Spraying contractors and farm cooperatives work small, wet or steep fields where a tractor sinks or crushes the crop. Battery aircraft carry too little and stand idle while they charge. They want a petrol hexacopter for crop spraying that two people can refill at the field's edge and send straight back up.

It works outdoors from spring to autumn, in dust, spray mist and wet grass, and lands on stubble with full tanks. It must start from its own supply, using the 14.8 V packs that crews already own. The crew must be able to stop fuel and spark by radio and by a button on the aircraft, in a 22 mm panel hole to IEC 60947-5-1. A lost radio link must not stop the engines.

The maker is a small builder of light aircraft and engines. It has machining, sheet-metal, welding and assembly shops, and regular suppliers of castings, forgings, mouldings, composites, rubber, gears, heat treatment, plating and electronics.

| Need | Target or limit |
|---|---|
| Aircraft a year | 60 |
| Spray load | 50 kg |
| Petrol load | 20 kg |
| Dry mass | 75 kg at most |
| Full thrust over weight, tanks full | at least 1.4 |
| Hover on one filling of petrol | at least 45 min |
| Time to spray 50 litres | at most 25 min |
| Circle swept by the rotors | at most 3.0 m |
| Free height inside the landing gear | at least 50 mm |
| Hard landing, tanks full | 3 g, shared by the feet |
| Making cost | at most €20,000, with tools paid off over two years |

## Design

**1. What the rotors must lift**

The loads add up to 70 kg. With a 75 kg airframe that makes 145 kg, but summing the pieces and leads gives about 88 kg dry, so I size for 158 kg. Each rotor then lifts 158 × 9.81 / 6 = 258 N. The other cases are full throttle on one arm and a 3 g landing, which puts 158 × 9.81 × 3 / 4 = 1.16 kN on each foot.

**2. Six engines, each on its own propeller**

One central engine would need a shaft or belt out to every rotor and six variable-pitch heads. A generator with electric motors turns the power over twice: at 85% overall, 44 kW at the propellers asks for 52 kW at the engine. Six engines turning fixed-pitch propellers directly need neither. The craft steers by engine speed, so throttle response has to be proved.

**3. Rotor size against the 3 m circle**

I choose bought 32 x 10 inch carbon propellers, 813 mm across, on seats 950 mm from the centre. They sweep about 2.72 m. Where two rotors lean toward each other, 62 mm remains between the discs. Seats at 900 mm would leave 12 mm. A 36 inch propeller with the same gap needs seats at 1,050 mm and sweeps just over 3.0 m.

**4. Leaning the engines for yaw**

With upright shafts, yaw comes only from reaction torque, 12.7 N m a rotor. I lean each unit 10 degrees about its arm, alternately left and right. The side force, 262 × sin 10° = 45 N at 0.95 m, adds 43 N m. This costs 1.5% of the lift. As the whole unit leans about the arm's axis, the thrust line still passes through the tube and does not twist it.

**5. The engine**

- **Layout:** an opposed twin two-stroke, 52 x 40 mm, 170 cc. The pistons move against each other, so their main shaking forces cancel. A single would put much of them into the arm. The 20 mm stagger of the cylinders leaves a small couple for four captive rubber mounts.
- **Torque:** hover takes 12.7 N m at 5,470 rpm. Torque and thrust rise with speed squared, so 6,300 rpm takes 17 N m and gives about 345 N. The engine is rated at 12 N m continuous and 17 N m peak.
- **Crank:** pressed together from three case-hardened pieces, so the rods stay in one piece and run on needle cages. A one-piece crank would need split rods.
- **Pistons:** machined from 4032-T6 bar, a piston alloy whose silicon resists wear. At 200 °C a 6061 piston would swell 0.04 mm more, a third of the 0.12 mm play at the skirt.
- **Both hands:** one engine serves both directions. It is turned round on its seat, its starter clutch is turned over and its starter leads are crossed. The propeller hub has a magnet seat for each direction.
- **Castings:** crankcase halves and cylinders are investment cast in A356. At 360 engines a year, die-casting tools with slides for fins and ports would not pay off in two years.

**6. Starting from 14.8 V**

A groove above each exhaust port bleeds a slow stroke, which brings the turning torque down to an estimated 6.6 N m. A 775-size motor stalls at 0.8 N m. One 17:95 gear stage gives only 4.5 N m. A second stage, 17:55, makes 18 to 1 and, at 90% a mesh, just under 12 N m. A roller clutch lets the crank run away from the gears.

**7. Arms and hub**

Each arm is a 6061 tube, 80 x 1.5 mm. Full throttle acts 664 mm outside the root clamp: 345 N × 0.664 m / 7.1 cm³ = 32 MPa, even without its brace. Carbon tube would save about 2 kg in all, but the price aim keeps aluminium. Ties between the arms and braces down to the column add stiffness. A 22 mm brace with pinned ends would ring near 95 Hz. Its bolted flats should raise that to an estimated 110 to 120 Hz, as little as 5% above the engines' 105. Two braces also carry a filled spray hose, which lowers theirs: these need a stiffer tube or the hose moved off, and all six a ring test.

One laser-cut clamp half serves at root and seat, 48 to an aircraft. Dowels set the arm's rotation and the lean. Two 3 mm plates on a 60 mm column hold the root clamps.

**8. Tanks that keep the balance**

Petrol sits in a ring-shaped tank round the column. It is 494 mm across flats and holds about 29 litres; at 470 mm it would hold 27, too few for 20 kg of light petrol and its swelling. Spray is carried on the rack in two 25 litre tanks, one on each side, with 45 degree bottoms that drain to a cock. A single central spray tank would compete with the petrol for the same space. Non-return valves stop one tank from filling the other. All three are rotationally moulded in HDPE, and one tool makes both spray tanks. Blow-mould tools would not pay for 120 a year.

The pump gives up to 5 L/min. Four 110-015 nozzles pass about 0.6 L/min each at 3 bar, so 50 litres take 21 minutes. They hang under four engines, in the downwash.

**9. Landing on stubble**

Two bent hoops stand on skids and carry four of the arms near their roots. A foot's 1.16 kN acts 291 mm outside the hoop's clamp, giving 338 N m. In 35 x 3 mm tube that is 152 MPa; a 2 mm wall would reach 209 MPa, too close to yield. The figure ignores the help of the welded rack. Tank bottoms at 90 mm leave 57 mm under their cocks. Rubber pads 60 mm across hold the foot fittings 6 mm off hard ground; 50 mm pads would leave 1 mm.

**10. Power, leads and stopping**

A 22 Ah 14.8 V pack feeds starters, pumps and engine boards; at 18 A it lasts 73 minutes. A separate 16 Ah 7.4 V pack feeds servos, ignition and avionics. Petrol hose, harness and two starter leads run inside each arm, held apart by foam guides. The stop relay opens on the button or the radio command and cuts injectors, spark and fuel pump. It stays closed when the link is lost, and the flight controller lands.

**How the pieces are made**

- **Plates:** laser-cut 6061, which needs no tools and keeps the outlines free.
- **Tubes:** sawn and drilled in jigs. Hoops are bent soft, then aged.
- **Saddles and hoop clamps:** sawn from 6063 extrusions, so each section must be constant before milling.
- **Crank, rods and gears:** machined, hardened, then ground or honed at their bores, pins and journals.
- **Silencers:** welded aluminium tube, with access tubes for the screw key.
- **Cover:** vacuum-formed ASA, with 3 degrees of draft.
- **Bought:** propellers, bearings, seals, starters, throttle bodies, injectors, servos, pumps, nozzles, packs and avionics.

**Assembly and service**

1. Weld the rack; add hoops and skids, then the pump tray and spray tanks.
2. Build column, plates, clamps and arms; slide the petrol tank up the column and close it with the brace hub.
3. Set this frame on the hoops and fit the remaining braces.
4. Build each engine and bolt it to its seat.
5. Add electrics, packs and hoses, then the cover.

An engine comes off as a unit after four mount screws, its starter plug, hose and leads. Packs slide out sideways. The petrol tank comes down only after the landing frame and brace hub.

**Check against the brief**

- **Spray and petrol load:** 50 kg of spray fit only with the tanks full to the brim, about 2 x 25 litres; to be tested. Petrol is as close: 20 kg of light petrol, at 0.72 kg a litre, fill 27.8 litres and swell 0.8 more over 30 °C, which makes 28.6 in a tank of about 29. Shrinkage or a thick wall could take the rest, so the first mouldings of both kinds must be measured, and a short one's tool enlarged.
- **Dry mass:** missed, about 88 kg. 13 kg must come off, and as much more as the other changes add, first from the engines, where each gram counts six times; carbon arms would give 2 kg at a price.
- **Thrust over weight:** missed. 6 × 345 × cos 10° / 1,550 N = 1.32; it reaches 1.4 at about 148 kg, so the lighter airframe should cure it: 1.43 at 145 kg, too close to count on until thrust is measured.
- **Hover time:** to be tested. At 500 g/kWh, 20 kg lasts 55 minutes at 44 kW.
- **Spraying time:** to be tested, 21 minutes worked out.
- **Swept circle:** met, 2.72 m.
- **Free height:** 57 mm empty on flat ground; to be tested with full tanks, as the rack and tank floors sag.
- **3 g landing:** to be tested; the hoop has margin, 152 MPa against a yield of about 240, but the joints are unproved and must be worked out first.
- **Starting from 14.8 V:** to be tested. Crews need a 7.4 V pack as well, which the brief does not give them; the buyer has still to be asked.
- **Stopping and lost link:** missed for the button, which the crew cannot reach safely while the rotors turn. Its panel hole is met: 22.3 mm, the standard's size. Radio stop and lost link are provided for as asked; to be tested.
- **Dust, spray mist and wet grass:** not shown. Foam filters guard the intakes and the cover the deck, but the starters are open motors and the model shows no coating on the engine boards. Both need protection, then a spray test.
- **Refilling by two:** to be timed at the field's edge; all fillers lie outside the cover.
- **Aircraft a year:** the processes suit 60; shop hours are not costed.
- **Making cost:** not costed. The single engine design, investment castings, shared spray-tank tool and aluminium arms serve it. Hours, bought parts and tools must be priced against the €20,000.

Weak spots:

- Full-load hover exceeds the continuous torque rating until the craft is down to 149 kg. At 145 kg it would take 11.7 N m, barely inside the 12, so the 13 kg must come off and the rating be proved on the bench.
- If one engine stops with full tanks, its opposite must be throttled back too. Four rotors give 1,359 N against 1,550 N, so the craft sinks. Each spray tank needs a dump valve that the flight controller opens at once, and an air inlet to match, as the 2 mm breather would choke it: 20 kg less only balances the thrust, all 50 kg less leaves 1,059 N. As opposite rotors turn opposite ways, the four left cannot also hold the heading; the height lost and a landing while turning must be tested. The valves' bore, drive and place under the tanks have to be worked out first.
- Crank bearings beside the exhaust may run too hot, and any aluminium piston softens with heat. The heat of both must be measured on the bench.
- The stop button lies inside the ring of rotors. With engines running, the crew should use the radio. The button must move, guarded against knocks from the crop in flight, to a boom that ends an arm's length outside the 2.72 m circle, below the discs, at some cost in mass. How the boom is braced, guarded and wired has to be worked out.

The model that follows has neither the boom nor the dump valves with their air inlets. The two braces that carry hoses, the starters and the engine boards still need their changes too, and the 13 kg are still to come off. I will not release it until all these changes are made, the buyer accepts the 7.4 V pack, dry mass is down to 75 kg, measured thrust is at least 1.4 times the weight, and the other tests and sums left open above bear the design out.

design.py (build123d, millimetres) builds the pieces and their assembly, and ends with product, the parts list, where each made piece names the folder of its shop programs. Its other words: bodies: what moves as one, the first standing still; joins: how the copies of a body hold; joints: a tree, each at 0 in the pose drawn; loops: pins that close a linkage; couples: gears, screws, belts and cables; cables: drawn only; order: each copy with the way it comes from, and how far; show: about six seconds of the product at work; yearly: how many are made in a year; spec: the ratings, loads, sizes and flows of such a product; drives: what moves each axis; tools: tool points with their payload; balances: it walks, flies, swims or balances. Part 1 of 4:

FILE: design.py
"""Petrol hexacopter crop sprayer: six opposed-twin two-strokes, each turning its propeller directly."""

import functools
import math
from collections import defaultdict, namedtuple

from build123d import *


# ---------------------------------------------------------------- sizes
# Arms and hub. Radii run along an arm; heights are above the floor.
ARM_Z, ARM_D, ARM_WALL, ARM_ROOT, ARM_TIP = 560, 80, 1.5, 130, 1006
ARM_ANGLES = range(30, 390, 60)
BAY_ANGLES = range(0, 360, 60)  # between the arms
ROTOR_R, CANT = 950, 10
BLADE_ANGLES = (107, 18, 158, 160, 9, 157)
CLAMP_W, CLAMP_H, CLAMP_T, CLAMP_BOLT, SPLIT = 116, 47, 12, 50, 0.5
CLAMP_WINDOWS = ((38, 36, 8), (27, 40.5, 5), (42.5, 25, 5))  # across, up, diameter
ROOT_CLAMPS, SEAT_CLAMP = (150, 280), 50
DOWEL_D, DOWEL_L, DOWEL_DEEP, DOWEL_SLOT = 4, 10, 6, 5
EDGE_BREAK = 0.3  # on cut edges that a hand meets
PLATE_T, PLATE_R, PLATE_HALF, BAY_R = 3, 295, 66, 205
DECK_Z, FLOOR_Z = ARM_Z + CLAMP_H + PLATE_T, ARM_Z - CLAMP_H - PLATE_T
COLUMN_D, COLUMN_WALL, COLUMN_Z, COLLAR_BORE = 60, 5, 250, 60.4
FLANGE_D, FLANGE_T, FLANGE_PCD, COLLAR_D, COLLAR_H, COLLAR_SCREW = 104, 8, 88, 70, 28, 19
HUB_H, HUB_FIN_H, HUB_FIN_R, HUB_SCREW = 67, 28, 78, 48
SADDLE_L, SADDLE_R, LUG_PITCH, LUG_Y, LUG_OUT, LUG_W, LUG_T = 90, 44, 38, 49, 55, 14, 8
CAP_WAIST_R = 42.5
ROD_SADDLE_R, TIE_AT, EAR_R, BRACE_OUT, BRACE_IN, FIN_T = 848, (-33, 73), 11, (-28, -64), (70, -296), 8
TIE_D, BRACE_D, ROD_WALL, ROD_FLAT, ROD_END = 20, 22, 1.5, 30, 10  # a brace rings at 110 to 120 Hz, above the engines' 105
TIE_L = 2 * ((ROD_SADDLE_R + TIE_AT[0]) * math.sin(math.pi / 6) - TIE_AT[1] * math.cos(math.pi / 6))
BRACE_RUN, BRACE_RISE = ROD_SADDLE_R + BRACE_OUT[0] - BRACE_IN[0], BRACE_OUT[1] - BRACE_IN[1]
BRACE_L = math.hypot(BRACE_RUN, BRACE_RISE)

# Landing frame
LEG_X, LEG_Y, LEG_D, TUBE_WALL, HOOP_WALL, HOOP_Z, HOOP_R = 327, 500, 35, 2, 3, 460, 130
LEG_SADDLE_R, POST_Y = LEG_X / math.cos(math.pi / 6), LEG_X * math.tan(math.pi / 6)
FOOT_DROP, POST_D, HOOP_CLAMP_H, HOOP_CLAMP_L, HOOP_EAR, POST_SCREW_SEAT = 54, 36, 27, 40, 27, 22.5
POST_H = ARM_Z - FOOT_DROP - HOOP_Z - HOOP_CLAMP_H
SKID_Z, SKID_L, PAD_L, PAD_X = 30, 1000, 70, 390
TEE_D, TEE_BORE, TEE_HALF, TEE_FLAT, TEE_END, TEE_SCREWS = 46, 35.5, 24, 18, 68, (36, 56)
LINER_D, LINER_WALL, LINER_ENDS, LINER_SCREWS = 28, 4, (-68, 12), (-40, -60)  # heights from the rack
RACK_Z, CROSSBAR_D, RAIL_D, RAIL_X, BEARER_D, BEARER_Y = 187, 30, 28, 200, 22, 126
TRAY_T, TRAY_HALF, TRAY_SCREW, TRAY_BOSS = 2, 178, 165, (9, 8)
TRAY_Z = RACK_Z - BEARER_D / 2 - 1 - TRAY_T
PANEL, PANEL_T, PANEL_X, SWITCH_X, STOP_X, PANEL_HOLE = (106, 68), 3, -247, -27, 30, 22.3

# Tanks and cover
TANK_WALL, TANK_HALF, TANK_TOP, TANK_BOTTOM, TANK_KNEE, TANK_ROUND = 3, 188, 386, 90, 205, 20
TANK_FRONT = LEG_Y + TANK_KNEE - RACK_Z - CROSSBAR_D / math.sqrt(2)  # the 45 degree bottom lies on both tubes
TANK_BACK = BEARER_Y - TANK_KNEE + RACK_Z + BEARER_D / math.sqrt(2)
TANK_MID = (TANK_FRONT + TANK_BACK) / 2
BEVEL_Y, BEVEL_Z, GROOVE_HALF, GROOVE_Z = 335, 292, 40, (252, 278)
NECK_X, NECK_Y, NECK_D, NECK_H, NECK_BORE, OUTLET_X = 114, 432, 80, 30, 60, 40
STRAP_W, STRAP_T = 25, 1.5
FUEL_FLAT, FUEL_TOP, FUEL_KNEE, FUEL_LAND, FUEL_ROUND, FUEL_SLEEVE = 247, 496, 378, 80, 14, 61.5
FUEL_BOTTOM, FUEL_OUTLET_R, OUTLET_BAY, RETURN_R, TANK_STUB_R, TANK_KEY_D, TANK_BOSS = COLUMN_Z + HUB_H + PLATE_T, 62, 240, 193, 105, 30, (18, 12)
FILLER_BAY, FILLER_R, FILLER_D, FILLER_H, FILLER_BORE, SPOUT_R, SPOUT_HALF = 120, 385, 48, 30, 30, 430, 43
FEED_HOSE, BRANCH_HOSE, BARB_L = (6.5, 10), (4.5, 8), 16  # petrol hoses 6 x 10 and 4 x 8: barb, outside
COVER_Z, COVER_FLAT, COVER_WALL, COVER_DRAFT, COVER_CORNER = 510, 325, 2, 3, 120
DOME_Z, DOME_R, SHOULDER_R = 756, 620, 45
CREST_Z, CREST_R, CREST_END, CREST_END_R, CREST_HALF, CREST_FLANK, CREST_ROUND = 830, 550, 312, 135, 68, 50, 22
CREST_BLEND, NOTCH_W = 20, 98
COVER_LUGS, COVER_SCREW_R, COVER_LUG_T, COVER_LUG_W, COVER_LUG_H, COVER_LUG_IN = (0, 60, 180, 240), 276, 3, 50, 34, 264
COVER_PEGS, COVER_PEG_Y, COVER_PEG_D = (0, 180), 14, 10

# Engine seat. Heights are above the arm's axis, along the crankshaft.
SEAT_T, UNDER_T, BUFFER_AT, BUFFER_D, BUFFER_H, ENGINE_PLATE_T = 4, 4, (65, 62), 25, 20, 4
BUFFER_NECK, SPACER_D, REBOUND_D, REBOUND_H, MOUNT_WASHER_T = 15, 10, 22, 6, 2
SPACER_L = BUFFER_H + ENGINE_PLATE_T + REBOUND_H
BUFFER_Z = CLAMP_H + SEAT_T
ENGINE_PLATE_Z = BUFFER_Z + BUFFER_H
FEET_Z = ENGINE_PLATE_Z + ENGINE_PLATE_T
UNDER_Z = -CLAMP_H - UNDER_T
NOZZLE_ARMS, DROP_X, DROP_D, DROP_L, NOZZLE_OUT, NOZZLE_SCREWS, NOZZLE_PLATE_T = (0, 1, 4, 5), 65, 12, 137, 60, (50, 70), 4
NOZZLE_TURN = 40
IGNITION_EAR = 36

# Engine: 170 cc, 9.4 to 1
BORE, THROW, ROD_L, MID_Z, STAGGER = 52, 20, 70, 149, 10
CASE_D, CHAMBER_D, CASE_DECK, CASE_BOLT, CASE_BOSS_H = 82, 72, 41.5, (34, 39), 20
CASE_BOSS, CASE_BOSS_AT = (23, 20), (0.85 * CASE_BOLT[0], 0.92 * CASE_BOLT[1])
PAD_W, PAD_BOLT, SPIGOT_D, WINDOW_X = 68, 27, 56, 27
TRANSFER_OUT, TRANSFER_W, TRANSFER_Y, TRANSFER_AIM, TRANSFER_TOP, BOOST_W, BOOST_RISE = 31, 20, 3, 30, 43, 14, 55
PLATING, BLEED_TOP, BLEED_DEPTH, BLEED_D = 0.05, 66, 0.6, 16
HONED_BORE = BORE + 2 * PLATING  # under the running layer of nickel and silicon carbide
NOSE_Z, NOSE_D, NOSE_ROOT_D, HALL_Y, HALL_Z, MAGNET_Z = 239, 42, 54, 25, 220, 247
JOURNAL_D, BEARING_D, BEARING_W, SEAL_D, SEAL_W, THROAT_D, THROAT_L = 17, 35, 10, 30, 7, 28, 2  # bearing 6003, seal 17 x 30 x 7
WEB_D, WEB_T, CENTRE_WEB_T, CENTRE_WEB_W, ROD_GAP = 68, {1: 14, -1: 10}, 7, 40, 13  # the upper web (1) carries both cylinders' torque
CRANK_PIN_D, PIN_SEAT_D, ALIGN_D, ALIGN_Y = 18, 16, 5, 14.5
PRESS, GEAR_PRESS, BEARING_SEAT, JOURNAL_FIT, END_FLOAT = 0.06, 0.04, 34.98, 17.01, 0.2  # ball bearings sit in N7 on k5
WEB_OFF = CENTRE_WEB_T / 2 + ROD_GAP
CHAMBER_HALF = {side: WEB_OFF + web + 1 for side, web in WEB_T.items()}
BEARING_OFF = {side: half + 0.5 for side, half in CHAMBER_HALF.items()}
CASE_HALF = {side: off + BEARING_W + THROAT_L + SEAL_W for side, off in BEARING_OFF.items()}
TAIL_D, TAIL_Z, CLUTCH_Z, CLUTCH_D, CLUTCH_W, CLUTCH_SEAT, CLUTCH_TRACK = 16, 69, 78.5, 22, 16, 21.98, 15.99  # roller clutch HF1616, in N6 on h6
GEAR_BEARINGS, GEAR_BEARING_W = {"Upper": (17, 26, 96), "Lower": (15, 24, 73)}, 5  # bearings 6803 and 6802: bore, outside, underside
TAIL_GROOVE = (14.3, 1.1)  # DIN 471 for 15
ROD_W, ROD_SHANK, BIG_END, SMALL_END = 12.6, (12, 5), (24, 30), (16, 21)  # needle cages 18 x 24 x 12 and 12 x 16 x 13
PISTON_D, SKIRT_TOP_D, TOP_LAND_D = 51.88, 51.78, 51.65  # the hotter, the more play
SKIRT, CROWN, PISTON_PIN_D, PISTON_PIN_L, RING_Z, RING_W, RING_ROOT = 14, 27, 12, 42, 21, 1.5, 47.6
PISTON_ROOM, PISTON_ROOF, PISTON_BOSS = 44, 19, (7, 10)
GASKET_T, BORE_TOP, PLUG_SEAT, HEAD_TOP, SPIGOT_H, PLUG_WELL = 0.5, 76, 92, 98, 4, 21
CYLINDER_X = CASE_DECK + GASKET_T
FIN_SIZE, FIN_ROUND, FIN_FIRST, FIN_PITCH, FIN_COUNT, FIN_THICK, BASE_T = (90, 84), 16, 28, 6, 8, 2.4, 7
EXHAUST_Z, EXHAUST_Y, EXHAUST_PORT = 42, 46, (28, 13)
INTAKE_Y, INTAKE_W, INTAKE_BOLT, INTAKE_PORT, REED_BLOCK_L, REED_T = 46, 50, 19, (28, 26), 35.5, 3
THROTTLE_Y = INTAKE_Y + GASKET_T + REED_BLOCK_L + REED_T
SPINDLE_Y, SERVO_Y, SERVO_RISE, LEVER, LEVER_X, BRACKET_X, BRACKET_T, INJECTOR_Y, FILTER_Y = 134, 124, 33, -14, -39, -20, 3, 110, 158
CAN_D, CAN_WALL, CAN_Y, CAN_Z, CAN_H, LID_T = 60, 1.5, 82, 95, 136, 2
PIPE_D, PIPE_Z, PIPE_IN, PIPE_OUT, SLEEVE_D, SLEEVE_BORE, PORT_BLOCK, INLET = 28, 211, 24, 160, 14, 12, (24, 74, 10), (15, 29)
SPOT_FACE, MESH_H, PIPE_CLIP_AT = 5.5, 5, 34
HUB_D, HUB_Z, HUB_BORE, PROP_Z, PROP_T, PROP_PCD, PILOT_D, WASHER_D, WASHER_T, SHAFT_TOP = 40, 241, 15, 268, 22, 29, 10, 54, 5, 310
HUB_FOOT, HALL_LEAD = NOSE_Z + 0.5, 30  # the Hall pulse comes 30 degrees before top dead centre
HUB_FLANGE = (46, 4)
KEY_W, KEY_L, KEY_Z = 5, 16, 253  # key DIN 6885 A 5 x 5 x 16
PROP_PITCH = 254
BLADE = ((18, 38, 19), (45, 48, 14), (85, 72, 10), (150, 67, 8), (240, 54, 6), (330, 38, 4), (385, 24, 2.6), (406.5, 9, 1.6))  # radius, chord, thickness
STAGE_1, STAGE_2, BACKLASH = (1, 17, 95), (1.5, 17, 55), 0.1  # module, pinion, wheel
COUNTER_Y = STAGE_2[0] * (STAGE_2[1] + STAGE_2[2]) / 2
STARTER_Y = COUNTER_Y + STAGE_1[0] * (STAGE_1[1] + STAGE_1[2]) / 2
WHEEL_Z, WHEEL_W, PINION_W, GEAR_Z, GEAR_W, BUSH_D, COUNTER_D, WHEEL_BORE = 60, 6, 9, 88, 8, 14, 10, 9

# Electrics
BOARD, BOARD_HOLES, BOARD_T, BOARD_R, STANDOFF_H = (90, 64), (40, 27), 1.6, 215, 8
HARNESS_R, RELAY_R, DAMPER_R, DAMPER_H, AVIONICS_T = 112, 135, 66, 15, 2
BUS_R, BUS_W, BUS_T, PILLAR_H, TERMINAL_L = 93, 14, 2, 15, 17
BUS_Z = (PILLAR_H + BUS_T, 2 * (PILLAR_H + BUS_T))  # tops of the plus and minus rings
AVIONICS_Z = DECK_Z + DAMPER_H + AVIONICS_T
SUCTION_AT, SENSOR_WAY, TRAY_WAY_D, DECK_WAY, COLUMN_WAY_D = (-24, -55), (6, 64), 42, (54, 32), 24
FUEL_PUMP_D, FUSE_AT, FOAM_T, CLINCH_D = 48, (-38, 52), 2, 5.4
ARM_LEADS = {"harness": (0, 16, 7), 1: (-2, -22, 5), -1: (-14, -22, 5), "fuel": (20, -8, BRANCH_HOSE[1])}  # across, up, diameter; 1 and -1 feed the starter
GUIDE_IN, GUIDE_T = 70, 6
PUMP_X, PUMP_FEET, FUEL_PUMP_R, FUEL_PUMP_DROP = 78, (38, 30), 409, 92
PACK_2S, PACK_4S, PACK_X, PACK_STRAP_Y = (75, 180, 24), (91, 200, 42), -118, 45

X, Y, Z = Vector(1, 0, 0), Vector(0, 1, 0), Vector(0, 0, 1)
BOTH = (1, -1)
PITCH = {2.5: 0.45, 3: 0.5, 4: 0.7, 5: 0.8, 6: 1, 8: 1.25, 10: 1}

# ---------------------------------------------------------------- features that many pieces share
Drilling = namedtuple("Drilling", "d at along depth kind")  # kind: drill, ream or tap, through or "blind"


def hole(d, at, along, depth, kind="drill"):
    return Drilling(d, Vector(at), Vector(along), depth, kind)


def polar(r, angle, z=0):
    return Vector(r * math.cos(math.radians(angle)), r * math.sin(math.radians(angle)), z)


def corners(x, y):
    return [(x, y), (-x, y), (-x, -y), (x, -y)]


def toward(at, along):
    return Location(Plane(Vector(at), z_dir=Vector(along)))


def boss(d, at, along, length, mode=Mode.ADD):
    with Locations(toward(at, along)):
        Cylinder(d / 2, length, align=(Align.CENTER, Align.CENTER, Align.MIN), mode=mode)


def bore(d, at, along, length):
    boss(d, at, along, length, Mode.SUBTRACT)


def block(xs, ys, zs, mode=Mode.ADD):
    with Locations(tuple(sum(span) / 2 for span in (xs, ys, zs))):
        Box(*(abs(b - a) for a, b in (xs, ys, zs)), mode=mode)


def pad(plane, size, radius, depth, mode=Mode.ADD):
    with BuildSketch(plane) as outline:
        RectangleRounded(*size, radius)
    extrude(outline.sketch, depth, mode=mode)


def turned(points, mode=Mode.ADD):
    """Revolves a section of (radius, z) about Z."""
    revolve(Face(Wire.make_polygon([(r, 0, z) for r, z in points])), Axis.Z, mode=mode)


def lead_in(d, at, along, size=0.5):
    """Chamfers the mouth of a bore."""
    with Locations(toward(at, along)):
        Cone(d / 2 + size, d / 2 - 1, size + 1, align=(Align.CENTER, Align.CENTER, Align.MIN), mode=Mode.SUBTRACT)


def pilot_depth(h):
    return h.depth + 2.5 * PITCH[h.d]


def drill_tip(h):
    with BuildPart() as drill:
        turned([(0, -1), (h.d / 2, -1), (h.d / 2, h.depth), (0, h.depth + 0.3 * h.d)])
    return toward(h.at, h.along) * drill.part


def drilled(holes):
    for h in holes:
        if h.kind == "blind drill":
            add(drill_tip(h), mode=Mode.SUBTRACT)
        else:
            bore(h.d, h.at, h.along, h.depth)
        if h.kind == "blind tap":
            bore(h.d - PITCH[h.d], h.at, h.along, pilot_depth(h))


def tube(d, inside, length, holes=(), start=0):
    with BuildPart() as piece:
        boss(d, (0, 0, start), Z, length)
        if inside:
            bore(inside, (0, 0, start), Z, length)
        drilled(holes)
    return piece.part


def open_tube(d, wall, length, holes, start=0):
    """A tube whose ends a hand or a lead meets: their edges are broken inside and out."""
    with BuildPart() as piece:
        add(tube(d, d - 2 * wall, length, start=start))
        chamfer(piece.edges().filter_by(GeomType.CIRCLE), EDGE_BREAK)
        drilled(holes)
    return piece.part


def teeth(module, count, z):
    """A spur gear's outline, 20 degree involute, with a tooth on +X."""
    pitch, pressure = module * count / 2, math.radians(20)
    base, root, tip = pitch * math.cos(pressure), pitch - 1.25 * module, pitch + module

    def half(r):
        roll = math.acos(min(base / r, 1))
        return math.degrees((math.pi * module / 2 - BACKLASH) / (2 * pitch) + math.tan(pressure) - pressure - math.tan(roll) + roll)

    low, edges = max(base, root), []
    for k in range(count):
        mid = 360 * k / count
        for side in BOTH:
            edges.append(Edge.make_three_point_arc(*(polar(r, mid + side * half(r), z) for r in (low, (low + tip) / 2, tip))))
            if low > root:
                edges.append(Edge.make_line(polar(root, mid + side * half(low), z), polar(low, mid + side * half(low), z)))
        edges.append(Edge.make_line(polar(tip, mid - half(tip), z), polar(tip, mid + half(tip), z)))
        edges.append(Edge.make_line(polar(root, mid + half(low), z), polar(root, mid + 360 / count - half(low), z)))
    return Face(Wire(edges))


# ---------------------------------------------------------------- hub and arms
SEAT_SCREW_Z = (FLOOR_Z + PLATE_T + COLLAR_SCREW, DECK_Z - PLATE_T - COLLAR_SCREW)
THIRDS = (0, 120, 240)
COLUMN_HOLES = [hole(5, polar(COLUMN_D / 2, a, z - COLUMN_Z), -polar(1, a), 7, "tap") for a in THIRDS for z in (COLUMN_Z + HUB_SCREW, *SEAT_SCREW_Z)]
COLUMN_HOLES += [hole(COLUMN_WAY_D, polar(COLUMN_D / 2, a + 60, ARM_Z - COLUMN_Z), -polar(1, a + 60), 10) for a in THIRDS]  # cable ways


def make_column():
    return tube(COLUMN_D, COLUMN_D - 2 * COLUMN_WALL, DECK_Z - COLUMN_Z, COLUMN_HOLES)


def collar_holes(z):
    return [hole(5.5, polar(COLLAR_D / 2, a, z), -polar(1, a), 7) for a in THIRDS]


PLATE_SEAT_HOLES = collar_holes(COLLAR_SCREW) + [hole(5, polar(FLANGE_PCD / 2, a), Z, FLANGE_T, "tap") for a in ARM_ANGLES]


def make_plate_seat():
    r = COLLAR_BORE / 2
    with BuildPart() as seat:
        turned([(r + 0.5, 0), (FLANGE_D / 2, 0), (FLANGE_D / 2, FLANGE_T), (COLLAR_D / 2, FLANGE_T), (COLLAR_D / 2, COLLAR_H),
                (r + 0.5, COLLAR_H), (r, COLLAR_H - 0.5), (r, 0.5)])
        drilled(PLATE_SEAT_HOLES)
    return seat.part


def centre_outline():
    with BuildSketch() as outline:
        Polygon(*[tuple(polar(PLATE_R, a) + polar(s * PLATE_HALF, a - 90))[:2] for a in ARM_ANGLES for s in BOTH], align=None)
        fillet(outline.vertices(), 15)
        Circle(COLUMN_D / 2 + 0.25, mode=Mode.SUBTRACT)
        with PolarLocations(0, 6, ARM_ANGLES[0]):
            with Locations((FLANGE_PCD / 2, 0), *[(r, s * CLAMP_BOLT) for r in ROOT_CLAMPS for s in BOTH]):
                Circle(2.75, mode=Mode.SUBTRACT)
    return outline.sketch


DISTRIBUTOR_BAY, DISTRIBUTOR_R = 300, 112
LOWER_PLATE_HOLES = [hole(CLINCH_D, polar(DISTRIBUTOR_R + s * 28, DISTRIBUTOR_BAY, PLATE_T), -Z, PLATE_T) for s in BOTH]


def make_lower_plate():
    with BuildPart() as plate:
        with BuildSketch():
            add(centre_outline())
            with PolarLocations(PLATE_R, 6):
                SlotOverall(2 * (PLATE_R - RETURN_R + 36), 76, mode=Mode.SUBTRACT)
            with Locations(polar(TANK_STUB_R, FILLER_BAY)):
                Circle(TANK_KEY_D / 2 + 0.75, mode=Mode.SUBTRACT)
            with PolarLocations(BOARD_R, 6, ARM_ANGLES[0]):
                RectangleRounded(96, 70, 20, mode=Mode.SUBTRACT)
        extrude(amount=PLATE_T)
        drilled(LOWER_PLATE_HOLES)
    return plate.part


RELAY_SPOTS = [(RELAY_R, a) for a in BAY_ANGLES] + [(BAY_R, 120)]
UPPER_PLATE_HOLES = [hole(3, polar(BOARD_R + x, a, PLATE_T) + polar(y, a + 90), -Z, PLATE_T, "tap") for a in ARM_ANGLES for x, y in corners(*BOARD_HOLES)]
UPPER_PLATE_HOLES += [hole(CLINCH_D, polar(r + 22, a, PLATE_T), -Z, PLATE_T) for r, a in RELAY_SPOTS]
DAMPERS, PILLARS = [polar(DAMPER_R, a) for a in THIRDS], [polar(BUS_R, a) for a in THIRDS]
UPPER_PLATE_HOLES += [hole(3, p + PLATE_T * Z, -Z, PLATE_T, "tap") for p in PILLARS]
PEG_SPOTS = [polar(COVER_SCREW_R, a) + polar(COVER_PEG_Y, a + 90) for a in COVER_PEGS]


def make_upper_plate():
    with BuildPart() as plate:
        with BuildSketch():
            add(centre_outline())
            with Locations((-BOARD_R, 0)):
                RectangleRounded(80, 100, 15, mode=Mode.SUBTRACT)
            with PolarLocations(BOARD_R, 6, ARM_ANGLES[0]):
                RectangleRounded(62, 80, 15, mode=Mode.SUBTRACT)
            with PolarLocations(HARNESS_R, 6, ARM_ANGLES[0]):
                SlotOverall(*DECK_WAY, rotation=90, mode=Mode.SUBTRACT)
            with Locations(*[polar(COVER_SCREW_R, a) for a in COVER_LUGS], *PEG_SPOTS):
                Circle(2.75, mode=Mode.SUBTRACT)
            with Locations(*DAMPERS):
                Circle(2.25, mode=Mode.SUBTRACT)
        extrude(amount=PLATE_T)
        drilled(UPPER_PLATE_HOLES)
    return plate.part


CLAMP_HOLES = [hole(5.5, (0, s * CLAMP_BOLT, CLAMP_H), -Z, CLAMP_H) for s in BOTH] + [hole(DOWEL_D, (0, 0, CLAMP_H), -Z, 8, "ream")]
CLAMP_HOLES += [hole(d, (CLAMP_T / 2, s * y, z), -X, CLAMP_T) for y, z, d in CLAMP_WINDOWS for s in BOTH]


def make_clamp_half():
    with BuildPart() as clamp:
        block((-CLAMP_T / 2, CLAMP_T / 2), (-CLAMP_W / 2, CLAMP_W / 2), (SPLIT, CLAMP_H))
        bore(ARM_D, (-CLAMP_T, 0, 0), X, 2 * CLAMP_T)
        drilled(CLAMP_HOLES)
    return clamp.part


def half_ring(inside, outside, flange, thick, rib=None):
    """The extruded section of a split clamp's half; rib: (y0, y1, height) on its back."""
    with BuildSketch(Plane.YZ) as section:
        Circle(outside)
        Rectangle(2 * flange, 2 * thick)
        if rib:
            with Locations((rib[0], 0)):
                Rectangle(rib[1] - rib[0], rib[2], align=Align.MIN)
        Circle(inside, mode=Mode.SUBTRACT)
        with Locations((0, SPLIT)):
            Rectangle(4 * flange, 2 * outside, align=(Align.CENTER, Align.MAX), mode=Mode.SUBTRACT)
    return section.sketch


LUGS = [(k * LUG_PITCH, s * LUG_Y) for k in (-1, 0, 1) for s in BOTH]
CAP_SECTION = (ARM_D / 2, SADDLE_R, LUG_OUT, 5.5)
CAP_HOLES = [hole(4.5, (x, y, CAP_SECTION[3]), -Z, 5) for x, y in LUGS]
LUG_THREADS = [hole(4, (x, y, LUG_T), -Z, LUG_T - SPLIT, "tap") for x, y in LUGS]


def lug_gaps():
    with BuildSketch() as gaps:
        with Locations(*corners(LUG_PITCH / 2, SADDLE_R + 11)):
            RectangleRounded(LUG_PITCH - LUG_W, 20, 5.5)
    return gaps.sketch


def make_saddle_cap():
    waist = tube(3 * LUG_OUT, 2 * CAP_WAIST_R, LUG_PITCH - LUG_W)
    with BuildPart() as cap:
        extrude(half_ring(*CAP_SECTION), SADDLE_L / 2, both=True)
        with Locations(*[toward(s * LUG_W / 2 * X, s * X) for s in BOTH]):  # a band stands proud at each pair of lugs
            add(waist, mode=Mode.SUBTRACT)
        drilled(CAP_HOLES)
    return cap.part


LEG_SADDLE_SECTION = (ARM_D / 2, SADDLE_R, LUG_OUT, LUG_T, (-POST_D / 2, POST_D / 2, FOOT_DROP))
LEG_SADDLE_HOLES = LUG_THREADS + [hole(8, (0, 0, FOOT_DROP), -Z, FOOT_DROP - ARM_D / 2 + 1, "tap")]


def make_leg_saddle():
    with BuildPart() as saddle:
        extrude(half_ring(*LEG_SADDLE_SECTION), SADDLE_L / 2, both=True)
        extrude(lug_gaps(), LUG_T, mode=Mode.SUBTRACT)
        for s in BOTH:  # of the rib only the post's foot is left
            block((s * POST_D / 2, s * SADDLE_L), (-POST_D, POST_D), (SADDLE_R, FOOT_DROP), Mode.SUBTRACT)
        drilled(LEG_SADDLE_HOLES)
    return saddle.part


FIN_TOP = EAR_R - BRACE_OUT[1]
ROD_SADDLE_SECTION = (ARM_D / 2, SADDLE_R, TIE_AT[1] + EAR_R, LUG_T, (-ROD_WALL - FIN_T, -ROD_WALL, FIN_TOP))
ROD_SADDLE_HOLES = LUG_THREADS + [hole(5, (TIE_AT[0], s * TIE_AT[1], LUG_T), -Z, LUG_T - SPLIT, "tap") for s in BOTH]
ROD_SADDLE_HOLES += [hole(5, (BRACE_OUT[0], -ROD_WALL - FIN_T, -BRACE_OUT[1]), Y, FIN_T, "tap")]
FIN_SLOPE = ((BRACE_OUT[0] + EAR_R, FIN_TOP), (SADDLE_L / 2, SADDLE_R + 1))


def ear_gaps():
    with BuildSketch() as gaps:
        with Locations(*[(TIE_AT[0] + EAR_R + 40, s * (LUG_OUT + 20)) for s in BOTH]):
            RectangleRounded(80, 40, 7)
    return gaps.sketch


def make_rod_saddle():
    with BuildPart() as saddle:
        extrude(half_ring(*ROD_SADDLE_SECTION), SADDLE_L / 2, both=True)
        extrude(ear_gaps(), LUG_T, mode=Mode.SUBTRACT)
        with BuildSketch(Plane.XZ):
            Polygon(*FIN_SLOPE, (SADDLE_L / 2, FIN_TOP), align=None)
        extrude(amount=2 * FIN_T, mode=Mode.SUBTRACT)
        drilled(ROD_SADDLE_HOLES)
    return saddle.part


def strut(d, centres):
    """A tube along X with both ends pressed flat, and a bolt hole in each."""
    half, wide = centres / 2 + ROD_END, math.pi * (d - ROD_WALL) / 2 + ROD_WALL
    flat, round_again = half - ROD_FLAT, half - ROD_FLAT - 1.2 * d
    with BuildPart() as rod:
        boss(d, (0, 0, 0), X, round_again)
        with BuildSketch(Plane.YZ.offset(round_again)):
            Circle(d / 2)
        with BuildSketch(Plane.YZ.offset(flat)):
            Ellipse(wide / 2 - 0.1, ROD_WALL - 0.05)
        loft()
        block((flat, half), (-wide / 2, wide / 2), (-ROD_WALL, ROD_WALL))
        bore(d - 2 * ROD_WALL, (0, 0, 0), X, round_again)
        bore(5.5, (centres / 2, 0, -d), Z, 2 * d)
        mirror(about=Plane.YZ)
        bore(3, (0, 0, -d), Z, 2 * d)  # vent
    return rod.part


def make_tie():
    return strut(TIE_D, TIE_L)


def make_brace():
    return strut(BRACE_D, BRACE_L)


BRACE_HUB_HOLES = collar_holes(HUB_SCREW) + [
    hole(5, polar(BRACE_IN[0], a, ARM_Z + BRACE_IN[1] - COLUMN_Z) + polar(ROD_WALL, a + 90), polar(1, a + 90), FIN_T, "tap") for a in ARM_ANGLES]


def make_brace_hub():
    with BuildPart() as hub:
        with BuildSketch() as star:
            Circle(COLLAR_D / 2 + 2)
            with PolarLocations(0, 6, ARM_ANGLES[0]):
                with Locations((0, ROD_WALL)):
                    Rectangle(HUB_FIN_R, FIN_T, align=Align.MIN)
            fillet([v for v in star.vertices() if Vector(v).length < COLLAR_D / 2 + 3], 9)
        extrude(amount=HUB_FIN_H)
        boss(COLLAR_D, (0, 0, 0), Z, HUB_H)
        bore(COLLAR_BORE, (0, 0, 0), Z, HUB_H)
        lead_in(COLLAR_BORE, (0, 0, HUB_H), -Z)
        drilled(BRACE_HUB_HOLES)
    return hub.part


# ---------------------------------------------------------------- landing frame
HOOP_FOOT = SKID_Z + TEE_HALF
LEG_SCREW_Z = [SKID_Z + z for z in TEE_SCREWS] + [RACK_Z + z for z in LINER_SCREWS]
HOOP_HOLES = [hole(5.5, (0, s * (LEG_Y + LEG_D / 2), RACK_Z), -s * Y, LEG_D) for s in BOTH]
HOOP_HOLES += [hole(5.5, (0, s * (LEG_Y + LEG_D / 2), z), -s * Y, 5) for s in BOTH for z in LEG_SCREW_Z]


def make_hoop():
    with BuildPart() as hoop:
        with BuildLine(Plane.YZ):
            FilletPolyline((-LEG_Y, HOOP_FOOT), (-LEG_Y, HOOP_Z), (LEG_Y, HOOP_Z), (LEG_Y, HOOP_FOOT), radius=HOOP_R)
        with BuildSketch(Plane((0, -LEG_Y, HOOP_FOOT))):
            Circle(LEG_D / 2)
            Circle(LEG_D / 2 - HOOP_WALL, mode=Mode.SUBTRACT)
        sweep()
        drilled(HOOP_HOLES)
    return hoop.part


LINER_HOLES = [hole(6, (0, LINER_D / 2, 0), -Y, LINER_D)] + [hole(5, (0, LINER_D / 2, z), -Y, 6, "tap") for z in LINER_SCREWS]


def make_leg_liner():  # backs the leg where the rack's bolt pierces it
    return tube(LINER_D, LINER_D - 2 * LINER_WALL, LINER_ENDS[1] - LINER_ENDS[0], LINER_HOLES, LINER_ENDS[0])


HOOP_CLAMP_SECTION = (LEG_D / 2, LEG_D / 2 + 4, HOOP_EAR + 6, 5.5, (-12, 12, HOOP_CLAMP_H))
HOOP_CLAMP_HOLES = [hole(9, (0, 0, POST_SCREW_SEAT), Z, 5)] + [hole(4.5, (0, s * HOOP_EAR, SPLIT), Z, 5) for s in BOTH]
HEAD_WELL = 15  # the post's screw lies sunk above the hoop, which stays whole


def make_hoop_clamp():
    with BuildPart() as clamp:
        extrude(half_ring(*HOOP_CLAMP_SECTION), HOOP_CLAMP_L / 2, both=True)
        bore(HEAD_WELL, (0, 0, 0), Z, POST_SCREW_SEAT)
        drilled(HOOP_CLAMP_HOLES)
    return clamp.part


def make_leg_post():
    with BuildPart() as post:
        boss(POST_D, (0, 0, 0), Z, POST_H)
        chamfer(post.edges().filter_by(GeomType.CIRCLE), 0.5)
        bore(9, (0, 0, 0), Z, POST_H)
    return post.part


TEE_SPIGOTS = {d: d - 2 * wall - 0.4 for d, wall in ((CROSSBAR_D, TUBE_WALL), (LEG_D, HOOP_WALL))}


def tee_holes(branch):
    spigot = TEE_SPIGOTS[branch]
    return [hole(5.5, (0, TEE_D / 2, 0), -Y, TEE_D)] + [hole(5, (0, spigot / 2, z), -Y, 8, "tap") for z in TEE_SCREWS]


def tee_section(branch):
    r, spigot = TEE_D / 2, TEE_SPIGOTS[branch] / 2
    return [(0, -TEE_HALF), (r - 5, -TEE_HALF), (r, 5 - TEE_HALF), (r, TEE_HALF - 4), (r - 4, TEE_HALF), (spigot, TEE_HALF),
            (spigot, TEE_END - 1), (spigot - 1, TEE_END), (branch / 2 - 9, TEE_END), (branch / 2 - 9, TEE_HALF + 4), (0, TEE_HALF + 4)]


def tee(branch):
    """A knuckle round a leg or skid along X, with a spigot into the branch tube along Z."""
    with BuildPart() as fitting:
        turned(tee_section(branch))
        for s in BOTH:
            block((s * TEE_FLAT, s * TEE_D), (-TEE_D, TEE_D), (-TEE_D, TEE_D), Mode.SUBTRACT)
            lead_in(TEE_BORE, s * TEE_FLAT * X, -s * X)
        bore(TEE_BORE, (-TEE_D, 0, 0), X, 2 * TEE_D)
        drilled(tee_holes(branch))
    return fitting.part


def make_rack_tee():
    return tee(CROSSBAR_D)


def make_foot_tee():
    return tee(LEG_D)


SKID_HOLES = [hole(5.5, (0, LEG_D / 2, s * LEG_X), -Y, LEG_D) for s in BOTH]


def make_skid():
    return open_tube(LEG_D, TUBE_WALL, SKID_L, SKID_HOLES, -SKID_L / 2)


def make_ground_pad():
    return tube(2 * SKID_Z, LEG_D, PAD_L, start=-PAD_L / 2)


CROSSBAR_HALF = LEG_X - TEE_HALF
CROSSBAR_HOLES = [hole(5.5, (0, CROSSBAR_D / 2, s * (LEG_X - z)), -Y, 4) for s in BOTH for z in TEE_SCREWS]


def make_crossbar():
    return tube(CROSSBAR_D, CROSSBAR_D - 2 * TUBE_WALL, 2 * CROSSBAR_HALF, CROSSBAR_HOLES, -CROSSBAR_HALF)


def coped_half(d, half, mate):
    return round(half - math.sqrt(mate ** 2 - (d - 2) ** 2) / 2)


def coped(d, half, mate, holes=()):
    """A tube along X, notched at both ends for the tubes that it is welded to."""
    end = coped_half(d, half, mate)
    with BuildPart() as piece:
        boss(d, (-end, 0, 0), X, 2 * end)
        bore(d - 2 * TUBE_WALL, (-end, 0, 0), X, 2 * end)
        for s in BOTH:
            bore(mate, (s * half, 0, -d), Z, 2 * d)
        drilled(holes)
    return piece.part


def make_rail():
    return coped(RAIL_D, LEG_Y, CROSSBAR_D)


BEARER_HOLES = [hole(TRAY_BOSS[0], (x, -BEARER_D / 2, 0), Y, 4) for x in (-TRAY_SCREW, TRAY_SCREW)]
TRAY_BOSS_HOLES = [hole(4, (0, 0, 0), Z, TRAY_BOSS[1], "tap")]


def make_tray_boss():
    return tube(TRAY_BOSS[0], 0, TRAY_BOSS[1], TRAY_BOSS_HOLES)


def make_bearer():
    return coped(BEARER_D, RAIL_X, RAIL_D, BEARER_HOLES)


def make_switch_panel():
    with BuildPart() as panel:
        with BuildSketch():
            RectangleRounded(*PANEL, 5)
            with Locations((SWITCH_X, 0), (STOP_X, 0)):
                Circle(PANEL_HOLE / 2, mode=Mode.SUBTRACT)  # IEC 60947-5-1, 22 mm
        extrude(amount=PANEL_T)
    return panel.part


PUMP_TRAY_HOLES = [hole(CLINCH_D, (PUMP_X + x, y, TRAY_T), -Z, TRAY_T) for x, y in corners(*PUMP_FEET)]
PUMP_TRAY_HOLES += [hole(CLINCH_D, (0, s * 26, TRAY_T), -Z, TRAY_T) for s in BOTH]


def pump_tray_outline():
    """The edges that hands and straps meet."""
    with BuildSketch() as outline:
        RectangleRounded(2 * TRAY_HALF, 2 * BEARER_Y + 18, 8)
        with Locations(*[(0, s * BEARER_Y) for s in BOTH]):
            RectangleRounded(STRAP_W + 10, 44, 5, mode=Mode.SUBTRACT)
        with Locations(*[(PACK_X + x, y) for x, y in corners(PACK_4S[0] / 2 + 2, PACK_STRAP_Y)]):
            SlotOverall(32, 4, rotation=90, mode=Mode.SUBTRACT)
    return outline.sketch


def make_pump_tray():
    with BuildPart() as tray:
        extrude(pump_tray_outline(), TRAY_T)
        chamfer(tray.faces().filter_by(Plane.XY).edges(), EDGE_BREAK)
        with BuildSketch():
            with Locations(SUCTION_AT, SENSOR_WAY):
                Circle(TRAY_WAY_D / 2)
            with Locations(*corners(TRAY_SCREW, BEARER_Y)):
                Circle(2.25)
        extrude(amount=TRAY_T, mode=Mode.SUBTRACT)
        drilled(PUMP_TRAY_HOLES)
    return tray.part


DROP_LEAN = Vector(0, -math.sin(math.radians(CANT)), math.cos(math.radians(CANT)))
DROP_HOLES = [hole(5, (0, 0, 0), -DROP_LEAN, 9, "blind tap"), hole(5, (0, 0, -DROP_L), Z, 9, "blind tap")]


def make_nozzle_rod():
    with BuildPart() as rod:
        boss(DROP_D, (0, 0, -DROP_L), Z, DROP_L + 5)
        split(bisect_by=Plane((0, 0, 0), z_dir=DROP_LEAN), keep=Keep.BOTTOM)  # hangs plumb under the leaning seat
        drilled(DROP_HOLES)
    return rod.part


def make_nozzle_plate():
    with BuildPart() as plate:
        with BuildSketch():
            SlotCenterPoint((NOZZLE_SCREWS[1] / 2, 0), (0, 0), 30)
            Circle(2.75, mode=Mode.SUBTRACT)
            with Locations(*[(x, 0) for x in NOZZLE_SCREWS]):
                Circle(2.25, mode=Mode.SUBTRACT)
        extrude(amount=NOZZLE_PLATE_T)
    return plate.part


# ---------------------------------------------------------------- tanks and cover
def prism(plane, points, inset):
    """A long prism of a convex outline, all its sides moved in by inset."""
    with BuildPart() as bar:
        with BuildSketch(plane):
            Polygon(*points, align=None)
            if inset:
                offset(amount=-inset, kind=Kind.INTERSECTION)
        extrude(amount=2 * LEG_Y, both=True)
    return bar.part


def stub(d, at, height, inset):
    r = d / 2 - inset
    with BuildPart() as knob:
        with BuildSketch(Plane.XZ) as section:
            Polygon((0, -8), (d / 2 + 3, -8), (d / 2 + 3, -inset), (r, -inset), (r, height - inset), (0, height - inset), align=None)
            fillet(section.vertices().sort_by_distance((r, height))[0], 6 - inset)
            fillet(section.vertices().sort_by_distance((r, -inset))[0], 2 + inset)
        revolve(axis=Axis.Z)
    return Pos(at) * knob.part


@functools.cache
def spray_tank_body(inset):
    sump = TANK_KNEE - TANK_BOTTOM
    side = [(TANK_BACK + sump, TANK_BOTTOM), (TANK_FRONT - sump, TANK_BOTTOM), (TANK_FRONT, TANK_KNEE), (TANK_FRONT, TANK_TOP),
            (BEVEL_Y, TANK_TOP), (TANK_BACK, BEVEL_Z), (TANK_BACK, TANK_KNEE)]
    front = [(sump - TANK_HALF, TANK_BOTTOM), (TANK_HALF - sump, TANK_BOTTOM), (TANK_HALF, TANK_KNEE), (TANK_HALF, ARM_Z), (-TANK_HALF, ARM_Z), (-TANK_HALF, TANK_KNEE)]
    run = Vector(0, TANK_FRONT - TANK_BACK, GROOVE_Z[1] - GROOVE_Z[0])
    floor = Plane((0, TANK_BACK, GROOVE_Z[0]), x_dir=X, z_dir=-run)
    with BuildPart() as body:
        add(prism(Plane.YZ, side, inset))
        add(prism(Plane.XZ, front, inset), mode=Mode.INTERSECT)
        add(prism(floor, [(-GROOVE_HALF, 0), (GROOVE_HALF, 0), (GROOVE_HALF + 6, 200), (-GROOVE_HALF - 6, 200)], -inset), mode=Mode.SUBTRACT)
        fillet([e for e in body.edges() if e.length > 300 and abs(e.center().X) < 2 * GROOVE_HALF and e.center().Z > GROOVE_Z[0]], 12 + inset)
        fillet(sharp_edges(body.part), TANK_ROUND - inset)
    return body.part


def sharp_edges(solid):
    normals = defaultdict(list)
    for face in solid.faces():
        for edge in face.edges():
            normals[edge].append(face.normal_at(edge @ 0.5))
    return [edge for edge, n in normals.items() if len(n) == 2 and n[0].get_angle(n[1]) > 2]


SPRAY_TANK_HOLES = [hole(16, (OUTLET_X, TANK_MID, TANK_BOTTOM), Z, 6)]


def make_spray_tank():
    with BuildPart() as tank:
        add(spray_tank_body(0))
        add(spray_tank_body(TANK_WALL), mode=Mode.SUBTRACT)
        for s in BOTH:
            bore(NECK_BORE, (s * NECK_X, NECK_Y, TANK_TOP), -Z, 6)
        drilled(SPRAY_TANK_HOLES)
    return tank.part


@functools.cache
def fuel_tank_body(inset):
    side = [(-FUEL_LAND, FUEL_BOTTOM), (FUEL_LAND, FUEL_BOTTOM), (FUEL_FLAT, FUEL_KNEE), (FUEL_FLAT, FUEL_TOP), (-FUEL_FLAT, FUEL_TOP), (-FUEL_FLAT, FUEL_KNEE)]
    floor = [(r, FUEL_BOTTOM + (r - FUEL_LAND) * (FUEL_KNEE - FUEL_BOTTOM) / (FUEL_FLAT - FUEL_LAND)) for r in (RETURN_R, SPOUT_R)]
    with BuildPart() as body:
        for a in THIRDS:
            add(prism(Plane.XZ.rotated((0, 0, a)), side, inset), mode=Mode.INTERSECT if a else Mode.ADD)
        with BuildSketch(Plane.XZ.rotated((0, 0, FILLER_BAY))):  # a spout carries filler and vent out from under the cover
            Polygon(*floor, (SPOUT_R, FUEL_TOP), (RETURN_R, FUEL_TOP), align=None)
            if inset:
                offset(amount=-inset, kind=Kind.INTERSECTION)
        extrude(amount=SPOUT_HALF - inset, both=True)
        fillet(body.edges().filter_by(Axis.Z).sort_by_distance(polar(FUEL_FLAT, FILLER_BAY, FUEL_TOP))[:2], 20 + inset)
        fillet(sharp_edges(body.part), FUEL_ROUND - inset)
        for a in set(BAY_ANGLES) - {FILLER_BAY}:  # flutes stiffen the sides
            bore(52 + 2 * inset, polar(FUEL_FLAT + 19, a, FUEL_BOTTOM), Z, FUEL_TOP)
        fillet(sharp_edges(body.part), 8 - inset)
        bore(FUEL_SLEEVE + 2 * inset, (0, 0, COLUMN_Z), Z, FUEL_TOP)
        fillet([e for e in body.edges().filter_by(GeomType.CIRCLE) if abs(e.radius - FUEL_SLEEVE / 2 - inset) < 0.01], 4 - inset)
        with Locations((0, 0, FUEL_TOP + 6)):  # beads stiffen the top
            for r in (62, 149):
                Torus(r, 10 + inset, mode=Mode.SUBTRACT)
        for a in ARM_ANGLES[::2]:  # bosses bear on the lower plate
            add(stub(50, polar(TANK_STUB_R, a, FUEL_TOP), FLOOR_Z - FUEL_TOP, inset))
        add(stub(TANK_KEY_D, polar(TANK_STUB_R, FILLER_BAY, FUEL_TOP), 24, inset))  # stands in the plate and keeps the tank from turning
    return body.part


FUEL_TANK_HOLES = [hole(TANK_BOSS[0], polar(FUEL_OUTLET_R, OUTLET_BAY, FUEL_BOTTOM), Z, 6), hole(TANK_BOSS[0], polar(RETURN_R, DISTRIBUTOR_BAY, FUEL_TOP), -Z, 6)]
FILLER_AT = polar(FILLER_R, FILLER_BAY, FUEL_TOP)


def make_fuel_tank():
    with BuildPart() as tank:
        add(fuel_tank_body(0))
        add(fuel_tank_body(TANK_WALL), mode=Mode.SUBTRACT)
        bore(FILLER_BORE, FILLER_AT, -Z, 6)
        drilled(FUEL_TANK_HOLES)
    return tank.part


def skirt(inset, low, high):
    """The cover's twelve-sided, drafted wall between two heights."""
    lean = (low - COVER_Z) * math.tan(math.radians(COVER_DRAFT)) + inset
    with BuildPart() as wall:
        with BuildSketch(Plane.XY.offset(low)) as plan:
            RegularPolygon(COVER_FLAT - lean, 12, major_radius=False, rotation=15)
            fillet(plan.vertices(), COVER_CORNER - lean)
        extrude(amount=high - low, taper=COVER_DRAFT)
    return wall.part


def crest(inset):
    """The ridge along the cover: a three-centred arch with sloping flanks."""
    end_x = CREST_END - CREST_END_R
    turn = math.degrees(math.asin(end_x / (CREST_R - CREST_END_R)))
    centre = Vector(0, 0, CREST_Z - CREST_R)
    deep = CREST_END_R - 15
    foot = CREST_HALF + deep / math.tan(math.radians(CREST_FLANK))
    with BuildPart() as ridge:
        with BuildSketch(Plane.YZ) as section:
            Polygon((-foot, CREST_Z - deep), (foot, CREST_Z - deep), (CREST_HALF, CREST_Z), (-CREST_HALF, CREST_Z), align=None)
            if inset:
                offset(amount=-inset, kind=Kind.INTERSECTION)
            fillet(section.vertices().group_by(Axis.Y)[-1], CREST_ROUND - inset)
        arch = Axis(centre, Y)
        revolve(section.sketch.rotate(arch, -turn), arch, 2 * turn)
        for s in BOTH:
            end = Vector(s * end_x, 0, centre.Z + end_x / math.tan(math.radians(turn)))
            revolve(section.sketch.rotate(arch, s * turn), Axis(end, s * Y), 105 - turn)
    return ridge.part


@functools.cache
def cover_body(inset, low=COVER_Z):
    with BuildPart() as body:
        add(skirt(inset, low, CREST_Z))
        with Locations(Location((0, 0, DOME_Z - DOME_R), (0, 90, 0))):
            Sphere(DOME_R - inset, mode=Mode.INTERSECT)
        fillet(body.faces().filter_by(GeomType.SPHERE).edges(), SHOULDER_R - inset)
        add(crest(inset))
        fillet([e for e in sharp_edges(body.part) if e.center().Z > COVER_Z + 1], CREST_BLEND + inset)
    return body.part


def notches(width):
    for a in ARM_ANGLES:
        with BuildSketch(Plane(polar(COVER_FLAT - 30, a, ARM_Z - 50), x_dir=Z, z_dir=polar(1, a))) as arch:
            SlotCenterToCenter(100, width)
        extrude(arch.sketch, 50, mode=Mode.SUBTRACT)


def make_cover():
    with BuildPart() as cover:
        add(cover_body(0))
        add(cover_body(COVER_WALL, COVER_Z - 20), mode=Mode.SUBTRACT)
        notches(NOTCH_W)
    return cover.part


def edge_band(proud, over, grip):
    """A band along the cover's rim and notches: proud of both faces, over the edge, and grip up the wall."""
    with BuildPart() as beyond:
        boss(3 * COVER_FLAT, (0, 0, COVER_Z + grip), Z, 200)
        notches(NOTCH_W + 2 * grip)
    with BuildPart() as band:
        add(skirt(-proud, COVER_Z - over, ARM_Z + NOTCH_W))
        add(skirt(COVER_WALL + proud, COVER_Z - 10, ARM_Z + NOTCH_W + 10), mode=Mode.SUBTRACT)
        notches(NOTCH_W - 2 * over)
        add(beyond.part, mode=Mode.SUBTRACT)
    return band.part


def make_edge_trim():
    with BuildPart() as trim:
        add(edge_band(1.5, 2, 4))
        add(edge_band(0, 0, 8), mode=Mode.SUBTRACT)
    return trim.part


COVER_LUG_R = COVER_FLAT - COVER_WALL - (DECK_Z - COVER_Z) * math.tan(math.radians(COVER_DRAFT))
COVER_LUG_HOLES = [hole(d, (COVER_SCREW_R, y, 0), Z, COVER_LUG_T) for d, y in ((CLINCH_D, 0), (COVER_PEG_D + 0.5, COVER_PEG_Y))]


def make_cover_lug():
    t, up = COVER_LUG_T, polar(1, 90 + COVER_DRAFT)
    heel = Vector(COVER_LUG_R, 0)
    knee = Vector(COVER_LUG_R - t * math.tan(math.radians(45 + COVER_DRAFT / 2)), t)
    top = heel + up * COVER_LUG_H
    with BuildPart() as lug:
        with BuildSketch(Plane.XZ) as section:
            Polygon((COVER_LUG_IN, 0), heel, top, top + polar(t, 180 + COVER_DRAFT), knee, (COVER_LUG_IN, t), align=None)
            fillet(section.vertices().sort_by_distance(heel)[0], 2 * t)
            fillet(section.vertices().sort_by_distance(knee)[0], t)
        extrude(amount=COVER_LUG_W / 2, both=True)
        drilled(COVER_LUG_HOLES)
    return lug.part


def make_tank_seat():
    return tube(94, FUEL_SLEEVE, PLATE_T)


GUIDE_HOLES = [hole(d - 0.5, (y, z, 0), Z, GUIDE_T) for y, z, d in ARM_LEADS.values()]
GUIDE_SLITS, SLIT_W = [(h.at, h.at.normalized() * (ARM_D / 2 + 1)) for h in GUIDE_HOLES], 3.1  # the finished looms are pushed in from the rim


def make_lead_guide():
    with BuildPart() as guide:
        add(tube(ARM_D, 0, GUIDE_T, GUIDE_HOLES))
        with BuildSketch():
            for start, end in GUIDE_SLITS:
                SlotCenterPoint((start + end) / 2, end, SLIT_W)
        extrude(amount=GUIDE_T, mode=Mode.SUBTRACT)
    return guide.part


BUS_WAYS = range(18, 360, 30)
# Ways in use on the plus and the minus ring: the six starters, then the feed; on minus also the pump controller and the signal hub
BUS_TAPS = ([a - 12 for a in BAY_ANGLES] + [318], [a + 18 for a in BAY_ANGLES] + [288, 228, 168])
BUS_HOLES = [hole(CLINCH_D, polar(BUS_R, a), Z, BUS_T) for a in BUS_WAYS]


def make_bus_ring():
    return tube(2 * BUS_R + BUS_W, 2 * BUS_R - BUS_W, BUS_T, BUS_HOLES + [hole(3.4, p, Z, BUS_T) for p in PILLARS])


def make_avionics_tray():
    with BuildPart() as tray:
        with BuildSketch():
            Circle(DAMPER_R + 14)
            with Locations(*DAMPERS):
                Circle(2.25, mode=Mode.SUBTRACT)
        extrude(amount=AVIONICS_T)
    return tray.part

# ---------------------------------------------------------------- engine seat
def make_seat_plate():
    with BuildPart() as plate:
        with BuildSketch():
            RectangleRounded(2 * BUFFER_AT[0] + 28, 2 * BUFFER_AT[1] + 28, 14)
            RectangleRounded(76, 108, 14, mode=Mode.SUBTRACT)
            with Locations(*corners(*BUFFER_AT)):
                Circle(3.3, mode=Mode.SUBTRACT)
            with Locations(*corners(SEAT_CLAMP, CLAMP_BOLT)):
                Circle(2.75, mode=Mode.SUBTRACT)
        extrude(amount=SEAT_T)
    return plate.part


UNDER_PLATE_HOLES = [hole(4, (0, s * IGNITION_EAR, UNDER_T), -Z, UNDER_T, "tap") for s in BOTH]


def make_under_plate():
    with BuildPart() as plate:
        with BuildSketch():
            RectangleRounded(2 * SEAT_CLAMP + 14, CLAMP_W, 6)
            with Locations((SEAT_CLAMP, 0)):
                RectangleRounded(2 * (DROP_X - SEAT_CLAMP + 9), 44, 12)
            RectangleRounded(58, 42, 8, mode=Mode.SUBTRACT)
            with Locations((DROP_X, 0), *corners(SEAT_CLAMP, CLAMP_BOLT)):
                Circle(2.75, mode=Mode.SUBTRACT)
        extrude(amount=UNDER_T)
        drilled(UNDER_PLATE_HOLES)
    return plate.part


ENGINE_PLATE_HOLES = [hole(BUSH_D, (0, -COUNTER_Y, ENGINE_PLATE_T), -Z, ENGINE_PLATE_T, "ream")]
STARTER_SCREWS = [(s * 14.5, -STARTER_Y) for s in BOTH]  # motor 775: two M4 at 29, pilot 17.5


def make_engine_plate():
    with BuildPart() as plate:
        with BuildSketch():
            RectangleRounded(2 * BUFFER_AT[0] + 26, 2 * BUFFER_AT[1] + 26, 13)
            SlotCenterPoint((0, -COUNTER_Y), (0, -STARTER_Y), 50)
            with Locations((0, 10)):
                RectangleRounded(44, 90, 14, mode=Mode.SUBTRACT)
            with Locations(*[(s * (BUFFER_AT[0] + 13), 0) for s in BOTH]):
                RectangleRounded(64, 66, 22, mode=Mode.SUBTRACT)
            with Locations(*corners(*BUFFER_AT)):
                Circle(BUFFER_NECK / 2, mode=Mode.SUBTRACT)
            with Locations(*corners(*CASE_BOLT)):
                Circle(3.3, mode=Mode.SUBTRACT)
            with Locations(*STARTER_SCREWS):
                Circle(2.25, mode=Mode.SUBTRACT)
            with Locations((0, -STARTER_Y)):
                Circle(8.85, mode=Mode.SUBTRACT)
        extrude(amount=ENGINE_PLATE_T)
        drilled(ENGINE_PLATE_HOLES)
    return plate.part


# ---------------------------------------------------------------- crankcase: z = 0 is the split
DOWELS = [(s * 23, -CASE_BOLT[1] + 1) for s in BOTH]
NOSE_H = NOSE_Z - MID_Z


def case_holes(side):
    """The tapped holes for cylinders and intake in the upper (1) or lower (-1) half."""
    holes = [hole(5, (s * CASE_DECK, y, side * PAD_BOLT - s * STAGGER), -s * X, 10, "blind tap") for s in BOTH for y in (-PAD_BOLT, PAD_BOLT)]
    holes += [hole(4, (s * INTAKE_BOLT, INTAKE_Y, side * INTAKE_BOLT), -Y, 8, "blind tap") for s in BOTH]
    return holes + [hole(DOWEL_D, (x, y, 0), side * Z, DOWEL_DEEP, "ream") for x, y in (DOWELS[:1] if side > 0 else DOWELS)]


UPPER_CASE_HOLES = case_holes(1) + [hole(5.5, (x, y, 0), Z, CASE_BOSS_H) for x, y in corners(*CASE_BOLT)]
UPPER_CASE_HOLES += [hole(3, (0, -HALL_Y, HALL_Z - MID_Z), Y, 6, "blind tap")]
LOWER_CASE_HOLES = case_holes(-1) + [hole(5, (x, y, 0), -Z, 12, "blind tap") for x, y in corners(*CASE_BOLT)]
LOWER_CASE_HOLES += [hole(6, (x, y, FEET_Z - MID_Z), Z, 14, "blind tap") for x, y in corners(*CASE_BOLT)]


def case_casting(side, stock=0):
    """A crankcase half before its ports and holes; stock lies on the faces that are machined."""
    chamber, half = CHAMBER_HALF[side], CASE_HALF[-1]
    with BuildPart() as case:
        boss(CASE_D, (0, 0, -chamber - 5), Z, 2 * chamber + 10)
        boss(NOSE_ROOT_D, (0, 0, -half), Z, 2 * half)
        for s in BOTH:
            pad(Plane((0, 0, -s * STAGGER), x_dir=Z, z_dir=s * X), (PAD_W, PAD_W), 7, CASE_DECK + stock)
        pad(Plane((0, 25, 0), x_dir=X, z_dir=Y), (INTAKE_W, INTAKE_W), 6, INTAKE_Y + stock - 25)
        for (x, y), middle in zip(corners(*CASE_BOLT), corners(*CASE_BOSS_AT)):
            pad(Plane((*middle, -CASE_BOSS_H)), CASE_BOSS, 6, 2 * CASE_BOSS_H)
            if side < 0:
                boss(12, (x, y, 0), -Z, MID_Z - FEET_Z + stock)
                block((x - 6, x + 6), (y, y * 0.68), (0, 1 - PAD_W / 2 - math.copysign(STAGGER, x)))
        if side > 0:
            turned([(0, half), (NOSE_ROOT_D / 2, half), (NOSE_D / 2, NOSE_H - 12), (NOSE_D / 2, NOSE_H + stock), (0, NOSE_H + stock)])
            for plane in (Plane.XZ, Plane.YZ):
                with BuildSketch(plane):
                    Polygon((-39, chamber), (39, chamber), (39, half - 5), (19, NOSE_H - 15), (-19, NOSE_H - 15), (-39, half - 5), align=None)
                extrude(amount=2, both=True)
            block((-6, 6), (-HALL_Y, 0), (half, NOSE_H - 8))
        split(bisect_by=Plane.XY.offset(-side * stock), keep=Keep.TOP if side > 0 else Keep.BOTTOM)
        bore(CHAMBER_D - 2 * stock, (0, 0, -side), side * Z, chamber + 1 - stock)
        bore(THROAT_D - 2 * stock, (0, 0, 0), side * Z, NOSE_H + 1)
    return case.part


def transfers():
    """The scavenge channels about the bore, exhaust on +Y: two aimed at the rear wall, and the boost channel in it."""
    lean = math.tan(math.radians(TRANSFER_AIM))
    with BuildSketch() as channels:
        for s in BOTH:
            edge = [(s * x, TRANSFER_Y + k * TRANSFER_W / 2 - (TRANSFER_OUT - x) * lean) for x, k in ((8, -1), (TRANSFER_OUT, -1), (TRANSFER_OUT, 1), (8, 1))]
            Polygon(*edge[::s], align=None)
        with Locations((0, -TRANSFER_OUT)):
            Rectangle(BOOST_W, 16, align=(Align.CENTER, Align.MIN))
        fillet(channels.vertices(), 4.5)
    return channels.sketch


def case_window(s):
    return Plane((s * WINDOW_X, 0, -s * STAGGER), x_dir=-Z, z_dir=s * X)
